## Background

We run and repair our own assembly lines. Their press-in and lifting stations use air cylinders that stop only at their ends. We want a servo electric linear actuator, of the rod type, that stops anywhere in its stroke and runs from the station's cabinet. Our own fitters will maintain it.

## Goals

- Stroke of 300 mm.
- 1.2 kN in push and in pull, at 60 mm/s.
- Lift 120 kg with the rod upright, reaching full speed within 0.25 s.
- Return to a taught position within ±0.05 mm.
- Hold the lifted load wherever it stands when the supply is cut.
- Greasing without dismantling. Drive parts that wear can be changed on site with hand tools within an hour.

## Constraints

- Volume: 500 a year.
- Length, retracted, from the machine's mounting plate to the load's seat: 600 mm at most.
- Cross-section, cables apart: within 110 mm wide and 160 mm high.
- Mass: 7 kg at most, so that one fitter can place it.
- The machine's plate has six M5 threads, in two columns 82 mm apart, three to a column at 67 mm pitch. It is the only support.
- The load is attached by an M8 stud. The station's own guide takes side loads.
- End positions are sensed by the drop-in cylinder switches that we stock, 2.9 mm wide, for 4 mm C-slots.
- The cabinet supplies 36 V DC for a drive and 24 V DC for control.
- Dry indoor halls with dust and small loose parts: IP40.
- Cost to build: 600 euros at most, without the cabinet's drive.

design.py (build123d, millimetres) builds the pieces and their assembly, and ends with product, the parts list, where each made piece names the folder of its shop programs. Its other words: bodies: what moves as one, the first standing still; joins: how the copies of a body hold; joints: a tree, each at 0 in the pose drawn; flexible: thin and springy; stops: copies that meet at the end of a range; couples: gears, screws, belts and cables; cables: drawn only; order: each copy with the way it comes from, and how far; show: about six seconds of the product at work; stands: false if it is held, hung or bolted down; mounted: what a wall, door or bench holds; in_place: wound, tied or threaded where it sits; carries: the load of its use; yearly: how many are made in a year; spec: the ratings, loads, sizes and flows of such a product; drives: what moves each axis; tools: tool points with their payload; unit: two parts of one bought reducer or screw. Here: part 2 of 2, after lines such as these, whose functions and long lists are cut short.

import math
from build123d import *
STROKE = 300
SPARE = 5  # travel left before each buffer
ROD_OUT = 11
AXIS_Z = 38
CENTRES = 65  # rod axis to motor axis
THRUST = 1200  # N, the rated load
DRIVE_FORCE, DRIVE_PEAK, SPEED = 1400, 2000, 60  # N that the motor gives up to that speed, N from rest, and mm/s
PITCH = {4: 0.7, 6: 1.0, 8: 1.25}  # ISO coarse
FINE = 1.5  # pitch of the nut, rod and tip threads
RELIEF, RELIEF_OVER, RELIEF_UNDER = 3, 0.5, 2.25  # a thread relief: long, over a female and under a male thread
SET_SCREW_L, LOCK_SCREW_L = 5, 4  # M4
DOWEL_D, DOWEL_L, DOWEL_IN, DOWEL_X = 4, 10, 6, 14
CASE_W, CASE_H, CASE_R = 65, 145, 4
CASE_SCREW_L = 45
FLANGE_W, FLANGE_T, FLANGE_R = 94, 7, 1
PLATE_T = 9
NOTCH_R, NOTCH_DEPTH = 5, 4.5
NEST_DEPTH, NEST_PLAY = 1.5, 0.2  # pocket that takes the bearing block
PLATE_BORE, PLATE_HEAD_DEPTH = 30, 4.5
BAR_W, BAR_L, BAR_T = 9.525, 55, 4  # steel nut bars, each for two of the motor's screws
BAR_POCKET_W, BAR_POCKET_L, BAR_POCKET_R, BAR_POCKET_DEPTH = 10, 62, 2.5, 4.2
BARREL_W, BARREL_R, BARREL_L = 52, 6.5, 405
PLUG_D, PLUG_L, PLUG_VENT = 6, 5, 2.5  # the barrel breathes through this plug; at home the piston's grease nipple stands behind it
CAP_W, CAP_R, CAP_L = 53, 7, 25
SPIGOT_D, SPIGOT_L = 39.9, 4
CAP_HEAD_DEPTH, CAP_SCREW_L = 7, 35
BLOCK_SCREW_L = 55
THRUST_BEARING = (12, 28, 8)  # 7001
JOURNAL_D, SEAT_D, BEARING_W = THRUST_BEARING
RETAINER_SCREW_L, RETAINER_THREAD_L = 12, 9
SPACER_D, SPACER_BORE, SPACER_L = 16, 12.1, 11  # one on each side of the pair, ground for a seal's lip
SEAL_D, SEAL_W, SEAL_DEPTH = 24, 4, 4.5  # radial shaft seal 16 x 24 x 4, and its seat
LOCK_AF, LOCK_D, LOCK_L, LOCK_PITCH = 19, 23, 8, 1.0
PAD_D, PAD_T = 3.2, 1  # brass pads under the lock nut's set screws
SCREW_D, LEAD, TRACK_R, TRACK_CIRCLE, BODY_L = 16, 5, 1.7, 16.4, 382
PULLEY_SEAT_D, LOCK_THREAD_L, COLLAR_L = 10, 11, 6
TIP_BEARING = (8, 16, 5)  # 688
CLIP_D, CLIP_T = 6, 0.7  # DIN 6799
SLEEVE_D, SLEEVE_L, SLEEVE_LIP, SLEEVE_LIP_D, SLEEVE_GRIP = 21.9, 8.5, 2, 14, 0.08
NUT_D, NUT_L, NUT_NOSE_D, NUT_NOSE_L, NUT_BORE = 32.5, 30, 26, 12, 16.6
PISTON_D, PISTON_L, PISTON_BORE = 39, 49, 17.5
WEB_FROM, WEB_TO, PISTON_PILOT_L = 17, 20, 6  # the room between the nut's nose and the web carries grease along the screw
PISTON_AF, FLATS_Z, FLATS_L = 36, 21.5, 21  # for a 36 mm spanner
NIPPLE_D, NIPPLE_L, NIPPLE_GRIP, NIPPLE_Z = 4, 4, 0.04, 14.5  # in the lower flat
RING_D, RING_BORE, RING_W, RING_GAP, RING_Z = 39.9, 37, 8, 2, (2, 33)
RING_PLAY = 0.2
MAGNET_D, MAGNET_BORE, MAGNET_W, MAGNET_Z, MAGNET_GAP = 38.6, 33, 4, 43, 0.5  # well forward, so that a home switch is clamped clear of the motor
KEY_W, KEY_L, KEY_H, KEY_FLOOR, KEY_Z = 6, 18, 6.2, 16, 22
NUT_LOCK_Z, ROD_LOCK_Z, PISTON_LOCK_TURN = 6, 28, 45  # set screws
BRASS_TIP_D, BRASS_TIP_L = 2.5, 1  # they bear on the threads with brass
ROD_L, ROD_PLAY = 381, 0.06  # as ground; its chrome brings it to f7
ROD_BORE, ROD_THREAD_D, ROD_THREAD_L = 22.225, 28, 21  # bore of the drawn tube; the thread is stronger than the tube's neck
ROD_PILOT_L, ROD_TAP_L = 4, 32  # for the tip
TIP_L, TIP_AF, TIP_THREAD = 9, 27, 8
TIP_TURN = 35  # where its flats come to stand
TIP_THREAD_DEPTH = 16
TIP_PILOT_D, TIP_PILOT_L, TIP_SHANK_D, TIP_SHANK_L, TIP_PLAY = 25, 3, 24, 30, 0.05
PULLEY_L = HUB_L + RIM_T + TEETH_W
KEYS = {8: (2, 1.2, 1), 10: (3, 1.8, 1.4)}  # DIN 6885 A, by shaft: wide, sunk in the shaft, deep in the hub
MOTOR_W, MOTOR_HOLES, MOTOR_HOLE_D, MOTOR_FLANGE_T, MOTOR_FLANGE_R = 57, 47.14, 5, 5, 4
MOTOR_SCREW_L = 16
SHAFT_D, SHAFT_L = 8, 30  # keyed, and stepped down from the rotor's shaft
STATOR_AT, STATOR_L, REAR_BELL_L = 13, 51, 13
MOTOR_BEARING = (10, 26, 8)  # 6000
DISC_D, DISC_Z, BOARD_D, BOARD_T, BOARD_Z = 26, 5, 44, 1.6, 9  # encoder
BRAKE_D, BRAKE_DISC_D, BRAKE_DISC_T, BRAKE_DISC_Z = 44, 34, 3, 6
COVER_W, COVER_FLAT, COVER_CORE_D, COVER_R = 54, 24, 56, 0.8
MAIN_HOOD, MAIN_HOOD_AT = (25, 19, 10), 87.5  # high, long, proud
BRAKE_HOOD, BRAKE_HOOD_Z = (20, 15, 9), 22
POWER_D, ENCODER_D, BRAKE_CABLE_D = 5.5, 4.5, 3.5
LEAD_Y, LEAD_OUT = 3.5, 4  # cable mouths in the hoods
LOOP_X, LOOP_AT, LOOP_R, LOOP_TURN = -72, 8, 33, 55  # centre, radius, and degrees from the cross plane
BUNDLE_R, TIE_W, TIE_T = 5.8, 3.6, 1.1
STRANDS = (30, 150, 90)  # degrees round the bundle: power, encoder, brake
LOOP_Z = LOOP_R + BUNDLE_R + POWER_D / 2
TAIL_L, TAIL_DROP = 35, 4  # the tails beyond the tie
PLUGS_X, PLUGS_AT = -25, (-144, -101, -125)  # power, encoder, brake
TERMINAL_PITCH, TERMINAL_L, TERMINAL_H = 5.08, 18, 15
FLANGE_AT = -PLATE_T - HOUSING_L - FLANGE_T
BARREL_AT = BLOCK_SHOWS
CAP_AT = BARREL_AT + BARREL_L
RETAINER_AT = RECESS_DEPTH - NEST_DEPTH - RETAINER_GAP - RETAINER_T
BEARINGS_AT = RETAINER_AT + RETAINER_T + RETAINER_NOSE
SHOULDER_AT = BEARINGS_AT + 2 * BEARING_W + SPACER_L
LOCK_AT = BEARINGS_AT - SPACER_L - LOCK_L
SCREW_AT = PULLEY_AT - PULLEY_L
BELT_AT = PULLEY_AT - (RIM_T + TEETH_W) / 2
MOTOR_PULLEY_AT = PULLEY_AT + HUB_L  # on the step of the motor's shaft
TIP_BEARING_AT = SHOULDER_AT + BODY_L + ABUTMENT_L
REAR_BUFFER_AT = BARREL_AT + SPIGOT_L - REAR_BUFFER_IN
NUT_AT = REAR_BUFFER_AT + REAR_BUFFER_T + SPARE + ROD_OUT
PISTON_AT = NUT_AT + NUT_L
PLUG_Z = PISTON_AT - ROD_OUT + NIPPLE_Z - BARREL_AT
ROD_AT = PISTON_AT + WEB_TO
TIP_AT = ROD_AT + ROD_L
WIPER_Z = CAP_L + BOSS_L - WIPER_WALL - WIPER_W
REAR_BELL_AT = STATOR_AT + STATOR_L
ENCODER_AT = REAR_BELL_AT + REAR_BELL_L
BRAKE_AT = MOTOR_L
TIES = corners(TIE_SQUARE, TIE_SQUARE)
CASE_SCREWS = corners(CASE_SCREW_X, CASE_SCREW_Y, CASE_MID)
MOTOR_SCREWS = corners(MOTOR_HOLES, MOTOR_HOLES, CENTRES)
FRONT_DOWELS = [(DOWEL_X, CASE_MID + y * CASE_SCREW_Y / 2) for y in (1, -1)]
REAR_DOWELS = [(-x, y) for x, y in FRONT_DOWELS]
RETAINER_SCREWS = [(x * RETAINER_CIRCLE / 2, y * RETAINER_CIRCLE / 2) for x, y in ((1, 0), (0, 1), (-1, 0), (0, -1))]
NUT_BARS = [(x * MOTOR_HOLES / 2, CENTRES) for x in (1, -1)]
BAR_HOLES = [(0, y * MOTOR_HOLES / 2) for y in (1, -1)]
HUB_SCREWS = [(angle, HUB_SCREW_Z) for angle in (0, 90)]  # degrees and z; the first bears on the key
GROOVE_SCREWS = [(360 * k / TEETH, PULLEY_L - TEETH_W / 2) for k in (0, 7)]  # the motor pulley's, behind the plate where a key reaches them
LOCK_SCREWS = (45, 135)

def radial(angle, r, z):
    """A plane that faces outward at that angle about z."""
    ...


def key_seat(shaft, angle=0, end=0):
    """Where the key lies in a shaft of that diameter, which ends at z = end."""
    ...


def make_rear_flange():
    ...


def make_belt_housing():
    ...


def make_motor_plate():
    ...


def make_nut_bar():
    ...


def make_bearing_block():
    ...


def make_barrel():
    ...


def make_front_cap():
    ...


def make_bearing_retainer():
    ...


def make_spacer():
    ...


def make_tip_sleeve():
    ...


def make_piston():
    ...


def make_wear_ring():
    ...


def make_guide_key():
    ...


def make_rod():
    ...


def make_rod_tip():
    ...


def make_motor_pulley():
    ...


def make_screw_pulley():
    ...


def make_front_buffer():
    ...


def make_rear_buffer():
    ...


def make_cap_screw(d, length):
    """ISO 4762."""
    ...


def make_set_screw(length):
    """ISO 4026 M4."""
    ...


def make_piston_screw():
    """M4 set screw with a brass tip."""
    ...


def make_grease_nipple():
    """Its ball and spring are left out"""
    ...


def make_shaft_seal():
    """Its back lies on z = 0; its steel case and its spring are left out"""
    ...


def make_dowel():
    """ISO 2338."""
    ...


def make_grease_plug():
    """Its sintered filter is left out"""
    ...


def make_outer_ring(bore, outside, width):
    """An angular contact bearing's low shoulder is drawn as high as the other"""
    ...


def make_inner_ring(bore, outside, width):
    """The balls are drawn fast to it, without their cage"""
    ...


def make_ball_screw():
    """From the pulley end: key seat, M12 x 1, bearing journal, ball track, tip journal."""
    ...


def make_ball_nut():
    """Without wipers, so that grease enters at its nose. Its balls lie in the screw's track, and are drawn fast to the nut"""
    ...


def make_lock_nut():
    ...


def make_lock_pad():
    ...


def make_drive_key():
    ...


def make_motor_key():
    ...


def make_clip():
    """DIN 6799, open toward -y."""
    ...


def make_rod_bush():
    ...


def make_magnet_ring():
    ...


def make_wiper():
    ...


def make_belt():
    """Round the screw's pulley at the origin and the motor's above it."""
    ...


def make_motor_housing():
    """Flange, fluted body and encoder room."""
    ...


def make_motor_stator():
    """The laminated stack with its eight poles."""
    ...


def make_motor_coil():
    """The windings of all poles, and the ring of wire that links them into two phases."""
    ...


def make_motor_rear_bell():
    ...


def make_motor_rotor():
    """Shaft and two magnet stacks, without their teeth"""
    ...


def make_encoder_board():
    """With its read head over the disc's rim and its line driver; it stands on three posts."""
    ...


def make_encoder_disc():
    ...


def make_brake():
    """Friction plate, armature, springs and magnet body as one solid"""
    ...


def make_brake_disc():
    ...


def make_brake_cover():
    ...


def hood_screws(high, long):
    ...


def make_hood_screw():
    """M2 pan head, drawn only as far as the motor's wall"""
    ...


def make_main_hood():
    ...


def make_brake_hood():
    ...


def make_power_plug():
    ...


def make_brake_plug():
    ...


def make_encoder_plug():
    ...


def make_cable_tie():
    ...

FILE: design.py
def at(station, x=0, y=0, turn=0):
    """A piece's z points forward, from that station."""
    return Location((x, -station, AXIS_Z + y), (90, 0, 0)) * Rot(0, 0, turn)


def back(station, x=0, y=0, turn=0):
    """A piece's z points rearward, from that station."""
    return at(station, x, y) * Rot(0, 180, 0) * Rot(0, 0, turn)


def spot(station, x=0, y=0):
    return [x, -station, AXIS_Z + y]


def outward(place, angle, r, z):
    return place * radial(angle, r, z).location


def pulley_screws(place, bore, screws):
    """The first bears on the key, the second on the shaft."""
    key_h, sunk, _ = KEYS[bore]
    return [outward(place, angle, bore / 2 + proud + SET_SCREW_L, z) for (angle, z), proud in zip(screws, (key_h - sunk, 0))]


LOOP_PLANE = Plane((LOOP_X, -LOOP_AT, LOOP_Z), x_dir=(-math.cos(math.radians(LOOP_TURN)), math.sin(math.radians(LOOP_TURN)), 0),
                   z_dir=(math.sin(math.radians(LOOP_TURN)), math.cos(math.radians(LOOP_TURN)), 0))  # x along the bundle at the tie, y up


def plug_plane(strand):
    return Plane((PLUGS_X, -PLUGS_AT[strand], 0), x_dir=(0, 1, 0), z_dir=(1, 0, 0))


def lead(hood_size, station, side, y, strand):
    """A cable's way: out of its hood, through the tie, once round the coil, and on to its plug."""
    x, mouth = -side / 2 - LEAD_OUT, station - hood_size[1] / 2
    way = [(spot(station, x, CENTRES + y), (0, 1, 0)), (spot(mouth + 1, x, CENTRES + y), (0, 1, 0))]
    if station > BRAKE_AT:  # round the main hood
        way.append((spot(MAIN_HOOD_AT + 5, x - MAIN_HOOD[2] - 2 * BRAKE_CABLE_D, CENTRES + y), (-0.8, 1, 0)))
    for k in range(9):
        turn, place = math.radians(45 * k), math.radians(STRANDS[strand])
        r = LOOP_R + BUNDLE_R * math.cos(place)
        point = LOOP_PLANE.from_local_coords((r * math.sin(turn), r * math.cos(turn), BUNDLE_R * math.sin(place) * (1 - k / 4)))
        way.append((tuple(point), tuple(LOOP_PLANE.x_dir * math.cos(turn) - LOOP_PLANE.y_dir * math.sin(turn))))
    way.append((tuple(point + LOOP_PLANE.x_dir * TAIL_L - LOOP_PLANE.y_dir * TAIL_DROP), (-0.3, 1, -0.4)))
    way += [(tuple(plug_plane(strand).from_local_coords((0, TERMINAL_H / 2, depth))), (1, 0, 0)) for depth in (-2, TERMINAL_L / 3)]
    return [["frame", list(point), list(direction)] for point, direction in way]


def thread(male, d, pitch, start, end):
    return {"male": male, "d": d, "pitch": pitch, "from": [0, 0, start], "to": [0, 0, end]}


def threads_at(places, d, start, end):
    return [{"male": False, "d": d, "pitch": PITCH[d], "from": [x, y, start], "to": [x, y, end]} for x, y in places]


def cross_thread(angle, z, inner, outer, d=4, pitch=PITCH[4]):
    return {"male": False, "d": d, "pitch": pitch, "from": list(radial(angle, outer, z).origin), "to": list(radial(angle, inner, z).origin)}


def copies(name, count):
    return [f"{name}-{k + 1}" for k in range(count)]


if __name__ == "__main__":
    set_screw, lock_screw = make_set_screw(SET_SCREW_L), make_set_screw(LOCK_SCREW_L)
    dowel, nut_bar, lock_pad, hood_screw = make_dowel(), make_nut_bar(), make_lock_pad(), make_hood_screw()
    spacer, shaft_seal, piston_screw = make_spacer(), make_shaft_seal(), make_piston_screw()
    cap_screw, block_screw = make_cap_screw(6, CAP_SCREW_L), make_cap_screw(6, BLOCK_SCREW_L)
    case_screw, motor_screw, retainer_screw = (make_cap_screw(4, length) for length in (CASE_SCREW_L, MOTOR_SCREW_L, RETAINER_SCREW_L))
    thrust_outer, thrust_inner = make_outer_ring(*THRUST_BEARING), make_inner_ring(*THRUST_BEARING)
    motor_outer, motor_inner = make_outer_ring(*MOTOR_BEARING), make_inner_ring(*MOTOR_BEARING)
    wear_ring, guide_key = make_wear_ring(), make_guide_key()
    piston_place, motor_place = at(PISTON_AT), at(0, 0, CENTRES)
    screw_pulley_place, motor_pulley_place = at(SCREW_AT), back(MOTOR_PULLEY_AT, 0, CENTRES)
    main_hood_place = outward(motor_place, 180, MOTOR_W / 2, MAIN_HOOD_AT)
    brake_hood_place = outward(motor_place, 180, COVER_W / 2, BRAKE_AT + BRAKE_HOOD_Z)
    motor_bearings = (0, ENCODER_AT - MOTOR_BEARING[2])
    assembly = Compound(children=[
        at(FLANGE_AT) * make_rear_flange(),  # Rear flange-1
        at(FLANGE_AT + FLANGE_T) * make_belt_housing(),  # Belt housing-1
        at(-PLATE_T) * make_motor_plate(),  # Motor plate-1
        *[at(-PLATE_T - DOWEL_IN, x, y) * dowel for x, y in FRONT_DOWELS],  # Dowel
        *[back(FLANGE_AT + FLANGE_T + DOWEL_IN, x, y) * dowel for x, y in REAR_DOWELS],  # Dowel
        *[at(-NOTCH_DEPTH, x, y) * case_screw for x, y in CASE_SCREWS],  # Case screw
        at(-NEST_DEPTH) * make_bearing_block(),  # Bearing block-1
        *[back(PLATE_HEAD_DEPTH - PLATE_T, x, y) * block_screw for x, y in TIES],  # Block screw
        at(BARREL_AT) * make_barrel(),  # Barrel-1
        outward(at(BARREL_AT), 270, BARREL_W / 2, PLUG_Z) * make_grease_plug(),  # Grease plug-1
        at(CAP_AT) * make_front_cap(),  # Front cap-1
        *[at(CAP_AT + CAP_L - CAP_HEAD_DEPTH, x, y) * cap_screw for x, y in TIES],  # Cap screw
        at(CAP_AT - SPIGOT_L) * make_rod_bush(),  # Rod bush-1
        at(CAP_AT + WIPER_Z) * make_wiper(),  # Wiper-1
        at(REAR_BUFFER_AT) * make_rear_buffer(),  # Rear buffer-1
        *[at(BEARINGS_AT + k * BEARING_W) * thrust_outer for k in (0, 1)],  # Thrust bearing outer
        *[at(BEARINGS_AT + k * BEARING_W) * thrust_inner for k in (0, 1)],  # Thrust bearing inner
        at(RETAINER_AT) * make_bearing_retainer(),  # Bearing retainer-1
        *[back(RETAINER_AT, x, y) * retainer_screw for x, y in RETAINER_SCREWS],  # Retainer screw
        at(SCREW_AT) * make_ball_screw(),  # Ball screw-1
        at(BEARINGS_AT - SPACER_L) * spacer,  # Spacer-1
        back(SHOULDER_AT) * spacer,  # Spacer-2
        at(BEARINGS_AT - SEAL_DEPTH) * shaft_seal,  # Shaft seal-1
        back(BEARINGS_AT + 2 * BEARING_W + SEAL_DEPTH) * shaft_seal,  # Shaft seal-2
        at(LOCK_AT) * make_lock_nut(),  # Lock nut-1
        *[outward(at(LOCK_AT), angle, JOURNAL_D / 2, LOCK_L / 2) * lock_pad for angle in LOCK_SCREWS],  # Lock pad
        *[outward(at(LOCK_AT), angle, JOURNAL_D / 2 + PAD_T + LOCK_SCREW_L, LOCK_L / 2) * lock_screw for angle in LOCK_SCREWS],  # Lock screw
        at(TIP_BEARING_AT) * make_inner_ring(*TIP_BEARING),  # Tip bearing inner-1
        at(TIP_BEARING_AT) * make_outer_ring(*TIP_BEARING),  # Tip bearing outer-1
        back(TIP_BEARING_AT + TIP_BEARING[2] + SLEEVE_LIP) * make_tip_sleeve(),  # Tip sleeve-1
        at(TIP_BEARING_AT + TIP_BEARING[2]) * make_clip(),  # Clip-1
        at(NUT_AT) * make_ball_nut(),  # Ball nut-1
        piston_place * make_piston(),  # Piston-1
        outward(piston_place, PISTON_LOCK_TURN, NUT_NOSE_D / 2 + SET_SCREW_L, NUT_LOCK_Z) * piston_screw,  # Piston screw-1
        outward(piston_place, PISTON_LOCK_TURN, ROD_THREAD_D / 2 + SET_SCREW_L, ROD_LOCK_Z) * piston_screw,  # Piston screw-2
        outward(piston_place, 270, PISTON_AF / 2, NIPPLE_Z) * make_grease_nipple(),  # Grease nipple-1
        *[at(PISTON_AT + z + RING_PLAY / 2) * wear_ring for z in RING_Z],  # Wear ring
        at(PISTON_AT + MAGNET_Z + RING_PLAY / 2) * make_magnet_ring(),  # Magnet ring-1
        *[outward(piston_place, angle, KEY_FLOOR, KEY_Z) * guide_key for angle in (0, 180)],  # Guide key
        at(PISTON_AT + PISTON_L) * make_front_buffer(),  # Front buffer-1
        at(ROD_AT) * make_rod(),  # Rod-1
        at(TIP_AT, turn=TIP_TURN) * make_rod_tip(),  # Rod tip-1
        screw_pulley_place * key_seat(PULLEY_SEAT_D) * make_drive_key(),  # Drive key-1
        motor_place * key_seat(SHAFT_D, 180, -SHAFT_L) * make_motor_key(),  # Motor key-1
        screw_pulley_place * make_screw_pulley(),  # Screw pulley-1
        motor_pulley_place * make_motor_pulley(),  # Motor pulley-1
        *[place * set_screw for place in pulley_screws(screw_pulley_place, PULLEY_SEAT_D, HUB_SCREWS)],  # Pulley screw
        *[place * set_screw for place in pulley_screws(motor_pulley_place, SHAFT_D, GROOVE_SCREWS)],  # Pulley screw
        at(BELT_AT) * make_belt(),  # Belt-1
        motor_place * make_motor_housing(),  # Motor housing-1
        at(STATOR_AT, 0, CENTRES) * make_motor_stator(),  # Motor stator-1
        at(STATOR_AT, 0, CENTRES) * make_motor_coil(),  # Motor coil-1
        at(REAR_BELL_AT, 0, CENTRES) * make_motor_rear_bell(),  # Motor rear bell-1
        motor_place * make_motor_rotor(),  # Motor rotor-1
        *[at(s, 0, CENTRES) * motor_outer for s in motor_bearings],  # Motor bearing outer
        *[at(s, 0, CENTRES) * motor_inner for s in motor_bearings],  # Motor bearing inner
        at(ENCODER_AT + BOARD_Z, 0, CENTRES) * make_encoder_board(),  # Encoder board-1
        at(ENCODER_AT + DISC_Z, 0, CENTRES) * make_encoder_disc(),  # Encoder disc-1
        at(BRAKE_AT, 0, CENTRES) * make_brake(),  # Brake-1
        at(BRAKE_AT + BRAKE_DISC_Z, 0, CENTRES) * make_brake_disc(),  # Brake disc-1
        at(BRAKE_AT, 0, CENTRES) * make_brake_cover(),  # Brake cover-1
        main_hood_place * make_main_hood(),  # Main hood-1
        brake_hood_place * make_brake_hood(),  # Brake hood-1
        *[main_hood_place * Pos(point) * hood_screw for point in hood_screws(*MAIN_HOOD[:2])],  # Hood screw
        *[brake_hood_place * Pos(point) * hood_screw for point in hood_screws(*BRAKE_HOOD[:2])],  # Hood screw
        *[at(MOTOR_FLANGE_T, x, y) * motor_screw for x, y in MOTOR_SCREWS],  # Motor screw
        *[back(BAR_POCKET_DEPTH - PLATE_T, x, y) * nut_bar for x, y in NUT_BARS],  # Nut bar
        Plane(LOOP_PLANE.from_local_coords((0, LOOP_R)), x_dir=-LOOP_PLANE.z_dir, z_dir=LOOP_PLANE.x_dir).location * make_cable_tie(),  # Cable tie-1
        plug_plane(0).location * make_power_plug(),  # Power plug-1
        plug_plane(1).location * make_encoder_plug(),  # Encoder plug-1
        plug_plane(2).location * make_brake_plug(),  # Brake plug-1
    ])

FRONT, REAR, ABOVE, BELOW, RIGHT, LEFT = [0, -1, 0], [0, 1, 0], [0, 0, 1], [0, 0, -1], [1, 0, 0], [-1, 0, 0]
ALLOY, BLACK = "aluminium 6061-T6", "#17181b paint"
MOTOR = "closed-loop stepper motor NEMA 23, 2.3 N m, 36 V 5 A, with keyed shaft 8 x 30, 1000-line encoder 5 V and spring-applied brake 2 N m, 24 V 5 W"
LOCK_NUT = "ball screw lock nut M12x1 with two brass pads"
BEARING_PAIR = "angular contact ball bearing 7001, 12 x 28 x 8, of a pair matched back to back"
BALL_SCREW = "ball screw 1605 C7 with screw-in nut M26x1.5, ends machined"
GROOVE_TURN = math.radians(GROOVE_SCREWS[1][0])
ROD_IN, ROD_END = -ROD_OUT - SPARE, STROKE - ROD_OUT + SPARE  # on the buffers
MOTOR_FIXED = ["Motor housing-1", "Motor stator-1", "Motor coil-1", "Motor rear bell-1", *copies("Motor bearing outer", 2),
               "Encoder board-1", "Brake-1", "Brake cover-1", "Main hood-1", "Brake hood-1", *copies("Hood screw", 8)]
MOTOR_TURNING = ["Motor rotor-1", *copies("Motor bearing inner", 2), "Encoder disc-1", "Brake disc-1"]
LOCKED = [("Rod tip-1", "Rod-1"), ("Rod-1", "Piston-1"), ("Ball nut-1", "Piston-1"),
          *[(screw, "Piston-1") for screw in copies("Piston screw", 2)],
          *[(screw, "Lock nut-1") for screw in copies("Lock screw", 2)],
          *[(screw, "Bearing block-1") for screw in copies("Retainer screw", 4)],
          *zip(copies("Pulley screw", 4), 2 * ["Screw pulley-1"] + 2 * ["Motor pulley-1"]),
          *zip(copies("Motor screw", 4), ["Nut bar-1", "Nut bar-2", "Nut bar-2", "Nut bar-1"])]

product = {
    "name": "Folded electric cylinder, size 53, 300 mm stroke",
    "yearly": 500,
    "pieces": {
        "Rear flange": {"folder": "rear_flange", "material": ALLOY, "finish": "aluminium", "threads": threads_at(CASE_SCREWS, 4, FLANGE_T, 0)},
        "Belt housing": {"folder": "belt_housing", "material": ALLOY, "finish": "aluminium"},
        "Motor plate": {"folder": "motor_plate", "material": ALLOY, "finish": "aluminium"},
        "Nut bar": {"folder": "nut_bar", "material": "mild steel S235", "finish": "blackened steel", "threads": threads_at(BAR_HOLES, 4, 0, BAR_T)},
        "Bearing block": {"folder": "bearing_block", "material": ALLOY, "finish": "aluminium"},
        "Barrel": {"folder": "barrel", "material": "aluminium 6063-T6", "finish": "aluminium"},
        "Front cap": {"folder": "front_cap", "material": ALLOY, "finish": "aluminium"},
        "Bearing retainer": {"folder": "bearing_retainer", "material": "steel C45", "finish": "blackened steel"},
        "Spacer": {"folder": "spacer", "material": "steel C45", "finish": "blackened steel"},
        "Tip sleeve": {"folder": "tip_sleeve", "material": "acetal (POM)", "finish": "white plastic"},
        "Piston": {"folder": "piston", "material": ALLOY, "finish": "aluminium",
                   "threads": [thread(False, NUT_NOSE_D, FINE, 0, NUT_NOSE_L), thread(False, ROD_THREAD_D, FINE, PISTON_L - PISTON_PILOT_L, WEB_TO + RELIEF)]},
        "Wear ring": {"folder": "wear_ring", "material": "acetal (POM)", "finish": "white plastic", "flexible": True},
        "Guide key": {"folder": "guide_key", "material": "acetal (POM)", "finish": "white plastic"},
        "Rod": {"folder": "rod", "material": "steel C45", "finish": "chrome",
                "threads": [thread(True, ROD_THREAD_D, FINE, 0, ROD_THREAD_L), thread(False, TIP_SHANK_D, FINE, ROD_L - ROD_PILOT_L, ROD_L - ROD_TAP_L)]},
        "Rod tip": {"folder": "rod_tip", "material": "stainless steel 303", "finish": "stainless steel",
                    "threads": [thread(True, TIP_SHANK_D, FINE, -TIP_SHANK_L, -TIP_PILOT_L - RELIEF), *threads_at([(0, 0)], TIP_THREAD, TIP_L, TIP_L - TIP_THREAD_DEPTH)]},
        "Motor pulley": {"folder": "motor_pulley", "material": ALLOY, "finish": "aluminium"},
        "Screw pulley": {"folder": "screw_pulley", "material": ALLOY, "finish": "aluminium"},
        "Front buffer": {"folder": "front_buffer", "material": "rubber NBR", "finish": "black rubber"},
        "Rear buffer": {"folder": "rear_buffer", "material": "rubber NBR", "finish": "black rubber"},
        "Ball screw": {"bought": BALL_SCREW, "material": "bearing steel 100Cr6", "finish": "steel", "grams": 570,
                       "threads": [thread(True, JOURNAL_D, LOCK_PITCH, PULLEY_L, PULLEY_L + LOCK_THREAD_L)]},
        "Ball nut": {"bought": BALL_SCREW, "material": "bearing steel 100Cr6", "finish": "steel", "grams": 170,
                     "threads": [thread(True, NUT_NOSE_D, FINE, NUT_L + NUT_NOSE_L, NUT_L)]},
        "Thrust bearing outer": {"bought": BEARING_PAIR, "material": "bearing steel 100Cr6", "finish": "steel", "grams": 10},
        "Thrust bearing inner": {"bought": BEARING_PAIR, "material": "bearing steel 100Cr6", "finish": "steel", "grams": 11},
        "Tip bearing outer": {"bought": "ball bearing 688, 8 x 16 x 5", "material": "bearing steel 100Cr6", "finish": "steel", "grams": 2},
        "Tip bearing inner": {"bought": "ball bearing 688, 8 x 16 x 5", "material": "bearing steel 100Cr6", "finish": "steel", "grams": 2},
        "Lock nut": {"bought": LOCK_NUT, "material": "steel C45", "finish": "blackened steel", "grams": 14,
                     "threads": [thread(False, JOURNAL_D, LOCK_PITCH, 0, LOCK_L), *[cross_thread(a, LOCK_L / 2, JOURNAL_D / 2, LOCK_D / 2) for a in LOCK_SCREWS]]},
        "Lock pad": {"bought": LOCK_NUT, "material": "brass C360", "finish": "brass", "grams": 0.07},
        "Rod bush": {"bought": "wrapped bronze bush ISO 3547, 30 x 34 x 20, self-lubricating", "material": "phosphor bronze", "finish": "bronze", "grams": 35},
        "Wiper": {"bought": "rod wiper seal 30 x 38 x 5, polyurethane", "material": "TPU", "finish": "black rubber", "grams": 3},
        "Shaft seal": {"bought": "radial shaft seal 16 x 24 x 4, NBR", "material": "rubber NBR", "finish": "black rubber", "grams": 1.5},
        "Grease nipple": {"bought": "drive-in funnel grease nipple, 4 mm shank, with ball check", "material": "brass C360", "finish": "brass", "grams": 0.5},
        "Magnet ring": {"bought": "flexible magnet band for a 40 mm piston, rubber-bonded ferrite", "material": "rubber NBR", "finish": "dark grey plastic", "grams": 5},  # mostly ferrite
        "Belt": {"bought": "timing belt HTD 260-5M-15", "material": "rubber CR", "finish": "black rubber", "grams": 15},  # glass cords carry the pull
        "Drive key": {"bought": "parallel key DIN 6885 A 3x3x20", "material": "steel C45", "finish": "steel", "grams": 1.4},
        "Motor key": {"bought": "parallel key DIN 6885 A 2x2x20", "material": "steel C45", "finish": "steel", "grams": 0.6},
        "Grease plug": {"bought": "hexagon head vent plug M6x1, thread 5 long, brass, with sintered filter", "material": "brass C360", "finish": "brass", "grams": 2.3,
                        "threads": [thread(True, PLUG_D, PITCH[PLUG_D], 0, -PLUG_L)]},
        "Clip": {"bought": f"DIN6799 {CLIP_D}"},
        "Dowel": {"bought": f"ISO2338 {DOWEL_D}x{DOWEL_L}"},
        "Case screw": {"bought": f"ISO4762 M4x{CASE_SCREW_L}", "finish": "stainless steel"},
        "Motor screw": {"bought": f"ISO4762 M4x{MOTOR_SCREW_L}", "finish": "stainless steel"},
        "Retainer screw": {"bought": f"ISO4762 M4x{RETAINER_SCREW_L}"},
        "Block screw": {"bought": f"ISO4762 M6x{BLOCK_SCREW_L}"},
        "Cap screw": {"bought": f"ISO4762 M6x{CAP_SCREW_L}"},
        "Lock screw": {"bought": f"ISO4026 M4x{LOCK_SCREW_L}"},
        "Piston screw": {"bought": f"socket set screw M4x{SET_SCREW_L} with brass tip", "material": "bolt steel 23MnB4", "finish": "blackened steel", "grams": 0.4,
                         "threads": [thread(True, 4, PITCH[4], 0, BRASS_TIP_L - SET_SCREW_L)]},
        "Pulley screw": {"bought": f"ISO4026 M4x{SET_SCREW_L}"},
        "Motor housing": {"bought": MOTOR, "material": "aluminium A380", "finish": BLACK, "grams": 210},
        "Motor stator": {"bought": MOTOR, "material": "electrical steel M400-50A", "finish": "steel", "grams": 400},
        "Motor coil": {"bought": MOTOR, "material": "copper", "finish": "copper", "grams": 170},
        "Motor rear bell": {"bought": MOTOR, "material": "aluminium A380", "finish": "aluminium", "grams": 38},
        "Motor rotor": {"bought": MOTOR, "material": "steel C45", "finish": "steel", "grams": 295},
        "Motor bearing outer": {"bought": MOTOR, "material": "bearing steel 100Cr6", "finish": "steel", "grams": 9},
        "Motor bearing inner": {"bought": MOTOR, "material": "bearing steel 100Cr6", "finish": "steel", "grams": 10},
        "Encoder board": {"bought": MOTOR, "material": "FR4", "finish": "green plastic", "grams": 6},
        "Encoder disc": {"bought": MOTOR, "material": "stainless steel 304", "finish": "stainless steel", "grams": 3},
        "Brake": {"bought": MOTOR, "material": "steel C45", "finish": "zinc steel", "grams": 300},
        "Brake disc": {"bought": MOTOR, "material": "phenolic laminate", "finish": "brown plastic", "grams": 6},
        "Brake cover": {"bought": MOTOR, "material": "aluminium A380", "finish": BLACK, "grams": 85},
        "Main hood": {"bought": MOTOR, "material": "PA6", "finish": "black plastic", "grams": 5},
        "Brake hood": {"bought": MOTOR, "material": "PA6", "finish": "black plastic", "grams": 3},
        "Hood screw": {"bought": MOTOR, "material": "cold-heading steel C10C", "finish": "zinc steel", "grams": 0.3},
        "Power plug": {"bought": "terminal plug, 4 poles, 5.08 mm, 12 A", "material": "PA6", "finish": "green plastic", "grams": 7},
        "Brake plug": {"bought": "terminal plug, 2 poles, 5.08 mm, 12 A", "material": "PA6", "finish": "green plastic", "grams": 4},
        "Encoder plug": {"bought": "D-sub HD 15 plug with hood", "material": "PVC", "finish": "black plastic", "grams": 20},
        "Cable tie": {"bought": "cable tie 3.6 x 100", "material": "PA6", "finish": "white plastic", "grams": 0.5},
    },
    "bodies": {
        "frame": ["Rear flange-1", "Barrel-1"],
        "rod": ["Rod-1", "Rod tip-1", "Piston-1", "Ball nut-1", "Magnet ring-1", "Front buffer-1", "Grease nipple-1",
                *copies("Piston screw", 2), *copies("Wear ring", 2), *copies("Guide key", 2)],
        "screw": ["Ball screw-1", *copies("Spacer", 2), "Lock nut-1", "Tip bearing inner-1", "Clip-1", "Drive key-1", "Screw pulley-1",
                  "Pulley screw-1", "Pulley screw-2", *copies("Thrust bearing inner", 2), *copies("Lock pad", 2), *copies("Lock screw", 2)],
        "rotor": [*MOTOR_TURNING, "Motor key-1", "Motor pulley-1", "Pulley screw-3", "Pulley screw-4"],
    },
    "joins": [
        *[[pin, "Belt housing-1", "press"] for pin in copies("Dowel", 4)],
        ["Rod bush-1", "Front cap-1", "press"],
        ["Shaft seal-1", "Bearing retainer-1", "press"],
        ["Shaft seal-2", "Bearing block-1", "press"],
        ["Grease nipple-1", "Piston-1", "press"],
        ["Rear buffer-1", "Bearing block-1", "press"],
        ["Rear buffer-1", "Bearing block-1", "glue"],  # cyanoacrylate, on the floor of its recess
        ["Front buffer-1", "Rod-1", "press"],
        ["Tip bearing outer-1", "Tip sleeve-1", "snap"],  # and tight in its seat
        ["Clip-1", "Ball screw-1", "snap"],
        *[[*pair, "glue"] for pair in LOCKED],  # medium threadlocker, which a key or spanner undoes
    ],
    "joints": [
        {"name": "stroke", "type": "slide", "on": "frame", "moves": "rod", "at": spot(TIP_AT), "axis": FRONT, "range": [ROD_IN, ROD_END]},
        {"name": "screw", "type": "hinge", "on": "frame", "moves": "screw", "at": spot(BEARINGS_AT + BEARING_W), "axis": REAR},
        {"name": "rotor", "type": "hinge", "on": "frame", "moves": "rotor", "at": spot(STATOR_AT, 0, CENTRES), "axis": REAR},
    ],
    "stops": [
        {"joint": "stroke", "at": ROD_IN, "between": ["Ball nut-1", "Rear buffer-1"]},
        {"joint": "stroke", "at": ROD_END, "between": ["Front buffer-1", "Front cap-1"]},
    ],
    "couples": [
        {"follows": "screw", "drive": "stroke", "ratio": 360 / LEAD, "between": ["Ball screw-1", "Ball nut-1"], "unit": True},
        {"follows": "rotor", "drive": "screw", "between": ["Motor pulley-1", "Screw pulley-1"], "belt": "Belt-1"},
    ],
    # Through 1:1 and a 5 mm lead at 85 %, 1400 N at 60 mm/s takes 1.31 N m at 720 rpm, and 2000 N from rest 1.87 of the stepper's 2.3 N m holding torque.
    # Lifting 120 kg takes 1340 N: 1190 for load and rod, 70 for wiper, rings and seals, and 80 to bring it all, with the rotor, up to speed in 0.2 s.
    "drives": [{"joint": "stroke", "by": ["Motor stator-1", "Motor rotor-1"], "rated": DRIVE_FORCE, "peak": DRIVE_PEAK, "speed": SPEED, "brake": True}],
    "tools": [{"on": "Rod tip-1", "at": spot(TIP_AT + TIP_L), "payload_kg": 120}],  # lifted with the rod upright; lying, the load rides on a guide of its own
    "carries": [{"on": ["Rod tip-1"], "newtons": THRUST, "way": REAR}],

    # Supply rails, all from the stepper drive's cabinet:
    #   36 V, 5 A a phase: drive's A+ A- B+ B- -> power plug -> power cable, 4 x 20 AWG -> main hood -> the stator's two phases
    #   5 V, 0.1 A: drive's encoder port -> encoder plug -> encoder cable, 6 x 26 AWG (5 V, 0 V, A+ A- B+ B-) -> main hood -> encoder board
    #   24 V, 0.2 A: drive's brake relay -> brake plug -> brake cable, 2 x 22 AWG -> brake hood -> brake coil
    # The cabinet fuses each rail. The machine's stop button cuts the 36 V and 24 V rails, and the springs close the brake.
    # Switches are an option, and none is fitted. The machine's builder drops one into the slots at each end of the stroke and wires them to the
    # controller's 24 V limit inputs; the piston's magnet works them. Home is the rear one's edge, at any load. The buffers are crash stops only.
    "cables": [
        {"d": POWER_D, "finish": "black rubber", "through": lead(MAIN_HOOD, MAIN_HOOD_AT, MOTOR_W, LEAD_Y, 0)},
        {"d": ENCODER_D, "finish": "black rubber", "through": lead(MAIN_HOOD, MAIN_HOOD_AT, MOTOR_W, -LEAD_Y, 1)},
        {"d": BRAKE_CABLE_D, "finish": "black rubber", "through": lead(BRAKE_HOOD, BRAKE_AT + BRAKE_HOOD_Z, COVER_W, 0, 2)},
    ],
    "order": [
        {"put": ["Bearing block-1"]},
        {"put": ["Shaft seal-2"], "from": REAR, "travel": 40},
        {"put": ["Thrust bearing outer-2", "Thrust bearing inner-2"], "from": REAR, "travel": 40},
        {"put": ["Thrust bearing outer-1", "Thrust bearing inner-1"], "from": REAR, "travel": 40},
        {"group": "gland", "steps": [
            {"put": ["Bearing retainer-1"]},
            {"put": ["Shaft seal-1"], "from": FRONT, "travel": 15}]},
        {"put": ["@gland"], "from": REAR, "travel": 30},
        {"put": copies("Retainer screw", 4), "from": REAR, "travel": 30},
        {"put": ["Rear buffer-1"], "from": FRONT, "travel": 20},
        {"group": "plunger", "steps": [
            {"put": ["Piston-1"]},
            {"put": ["Grease nipple-1"], "from": BELOW, "travel": 10}]},
        {"group": "tube", "steps": [
            {"put": ["Rod-1"]},
            {"put": ["Rod tip-1"], "from": FRONT, "travel": 35},
            {"put": ["Front buffer-1"], "from": REAR, "travel": 40}]},
        {"group": "spindle", "steps": [
            {"put": ["Ball screw-1", "Ball nut-1"]},
            {"put": ["@plunger"], "from": FRONT, "travel": 360},  # by its flats, against a hook spanner on the nut
            {"put": ["Tip bearing outer-1", "Tip bearing inner-1"], "from": FRONT, "travel": 20},
            {"put": ["Clip-1"], "from": ABOVE, "travel": 20},
            {"put": ["Tip sleeve-1"], "from": FRONT, "travel": 20},
            {"put": ["@tube"], "from": FRONT, "travel": 330},  # spanners on tip and piston tighten both threads, before the keys are in
            {"put": copies("Piston screw", 2), "from": [1, 0, 1], "travel": 15},
            {"put": ["Magnet ring-1"], "in_place": "opened"},
            {"put": copies("Wear ring", 2), "in_place": "opened"},
            {"put": ["Guide key-1"], "from": RIGHT, "travel": 15},
            {"put": ["Guide key-2"], "from": LEFT, "travel": 15},
            {"put": ["Spacer-2"], "from": REAR, "travel": 80}]},
        {"put": ["@spindle"], "from": FRONT, "travel": 100},
        {"put": ["Spacer-1"], "from": REAR, "travel": 60},
        {"put": ["Lock nut-1", *copies("Lock pad", 2)], "from": REAR, "travel": 50},
        {"put": ["Lock screw-1"], "from": [1, 0, 1], "travel": 40},
        {"put": ["Lock screw-2"], "from": [-1, 0, 1], "travel": 40},
        {"put": ["Barrel-1"], "from": FRONT, "travel": 470},
        {"put": ["Grease plug-1"], "from": BELOW, "travel": 10},
        {"group": "head", "steps": [
            {"put": ["Front cap-1"]},
            {"put": ["Rod bush-1"], "from": REAR, "travel": 30},
            {"put": ["Wiper-1"], "from": FRONT, "travel": 20}]},
        {"put": ["@head"], "from": FRONT, "travel": 70},
        {"put": copies("Cap screw", 4), "from": FRONT, "travel": 80},
        {"put": ["Motor plate-1"], "from": REAR, "travel": 50},
        {"put": copies("Block screw", 4), "from": REAR, "travel": 100},
        {"put": ["Drive key-1"], "from": RIGHT, "travel": 20},
        {"put": copies("Nut bar", 2), "from": REAR, "travel": 40},
        {"group": "motor", "steps": [
            {"put": [*MOTOR_FIXED, *MOTOR_TURNING]},
            {"put": ["Motor key-1"], "from": LEFT, "travel": 15}]},
        {"put": ["@motor"], "from": FRONT, "travel": 50},
        {"put": copies("Motor screw", 4), "from": FRONT, "travel": 150},
        {"put": ["Motor pulley-1"], "from": REAR, "travel": 40},
        {"put": ["Pulley screw-3"], "from": LEFT, "travel": 25},
        {"put": ["Pulley screw-4"], "from": [-math.cos(GROOVE_TURN), 0, math.sin(GROOVE_TURN)], "travel": 25},
        {"put": ["Belt-1"], "from": REAR, "travel": 40},  # slack at first; a wedge between block and motor sets and holds it while the screws are tightened
        {"put": ["Screw pulley-1"], "from": REAR, "travel": 40},
        {"put": ["Pulley screw-1"], "from": RIGHT, "travel": 20},
        {"put": ["Pulley screw-2"], "from": ABOVE, "travel": 20},
        {"group": "case", "steps": [
            {"put": ["Belt housing-1"]},
            {"put": ["Dowel-1", "Dowel-2"], "from": FRONT, "travel": 15},
            {"put": ["Dowel-3", "Dowel-4"], "from": REAR, "travel": 15}]},
        {"put": ["@case"], "from": REAR, "travel": 50},
        {"put": ["Rear flange-1"], "from": REAR, "travel": 15},
        {"put": copies("Case screw", 4), "from": FRONT, "travel": 60},
        {"put": ["Power plug-1", "Encoder plug-1", "Brake plug-1"], "from": ABOVE, "travel": 30},  # they hang on the motor's cables
        {"put": ["Cable tie-1"], "in_place": "tied"},
    ],
    "show": [
        {"move": {"stroke": -ROD_OUT}, "seconds": 0.4},
        {"move": {"stroke": STROKE - ROD_OUT}, "seconds": STROKE / SPEED, "steady": True},
        {"move": {"stroke": STROKE - ROD_OUT - SPEED}, "seconds": 1, "steady": True},
    ],
    "stands": False,
    "mounted": ["Rear flange-1"],
    "spec": {
        "grams": 6200,
        "size": [None, None, CASE_H],
        "volts": 36,
        "ip": 40,
        "mates": [["Rod tip-1", "M8"], ["Motor plate-1", "NEMA 23"]],
        "loads": [{"on": "Rod tip-1", "newtons": THRUST, "way": REAR}, {"on": "Rod tip-1", "newtons": THRUST, "way": FRONT}],
        "work": [{"drive": "stroke", "by": "motor", "out": "stroke", "travel": STROKE, "newtons": THRUST, "rated": DRIVE_FORCE}],
    },
}
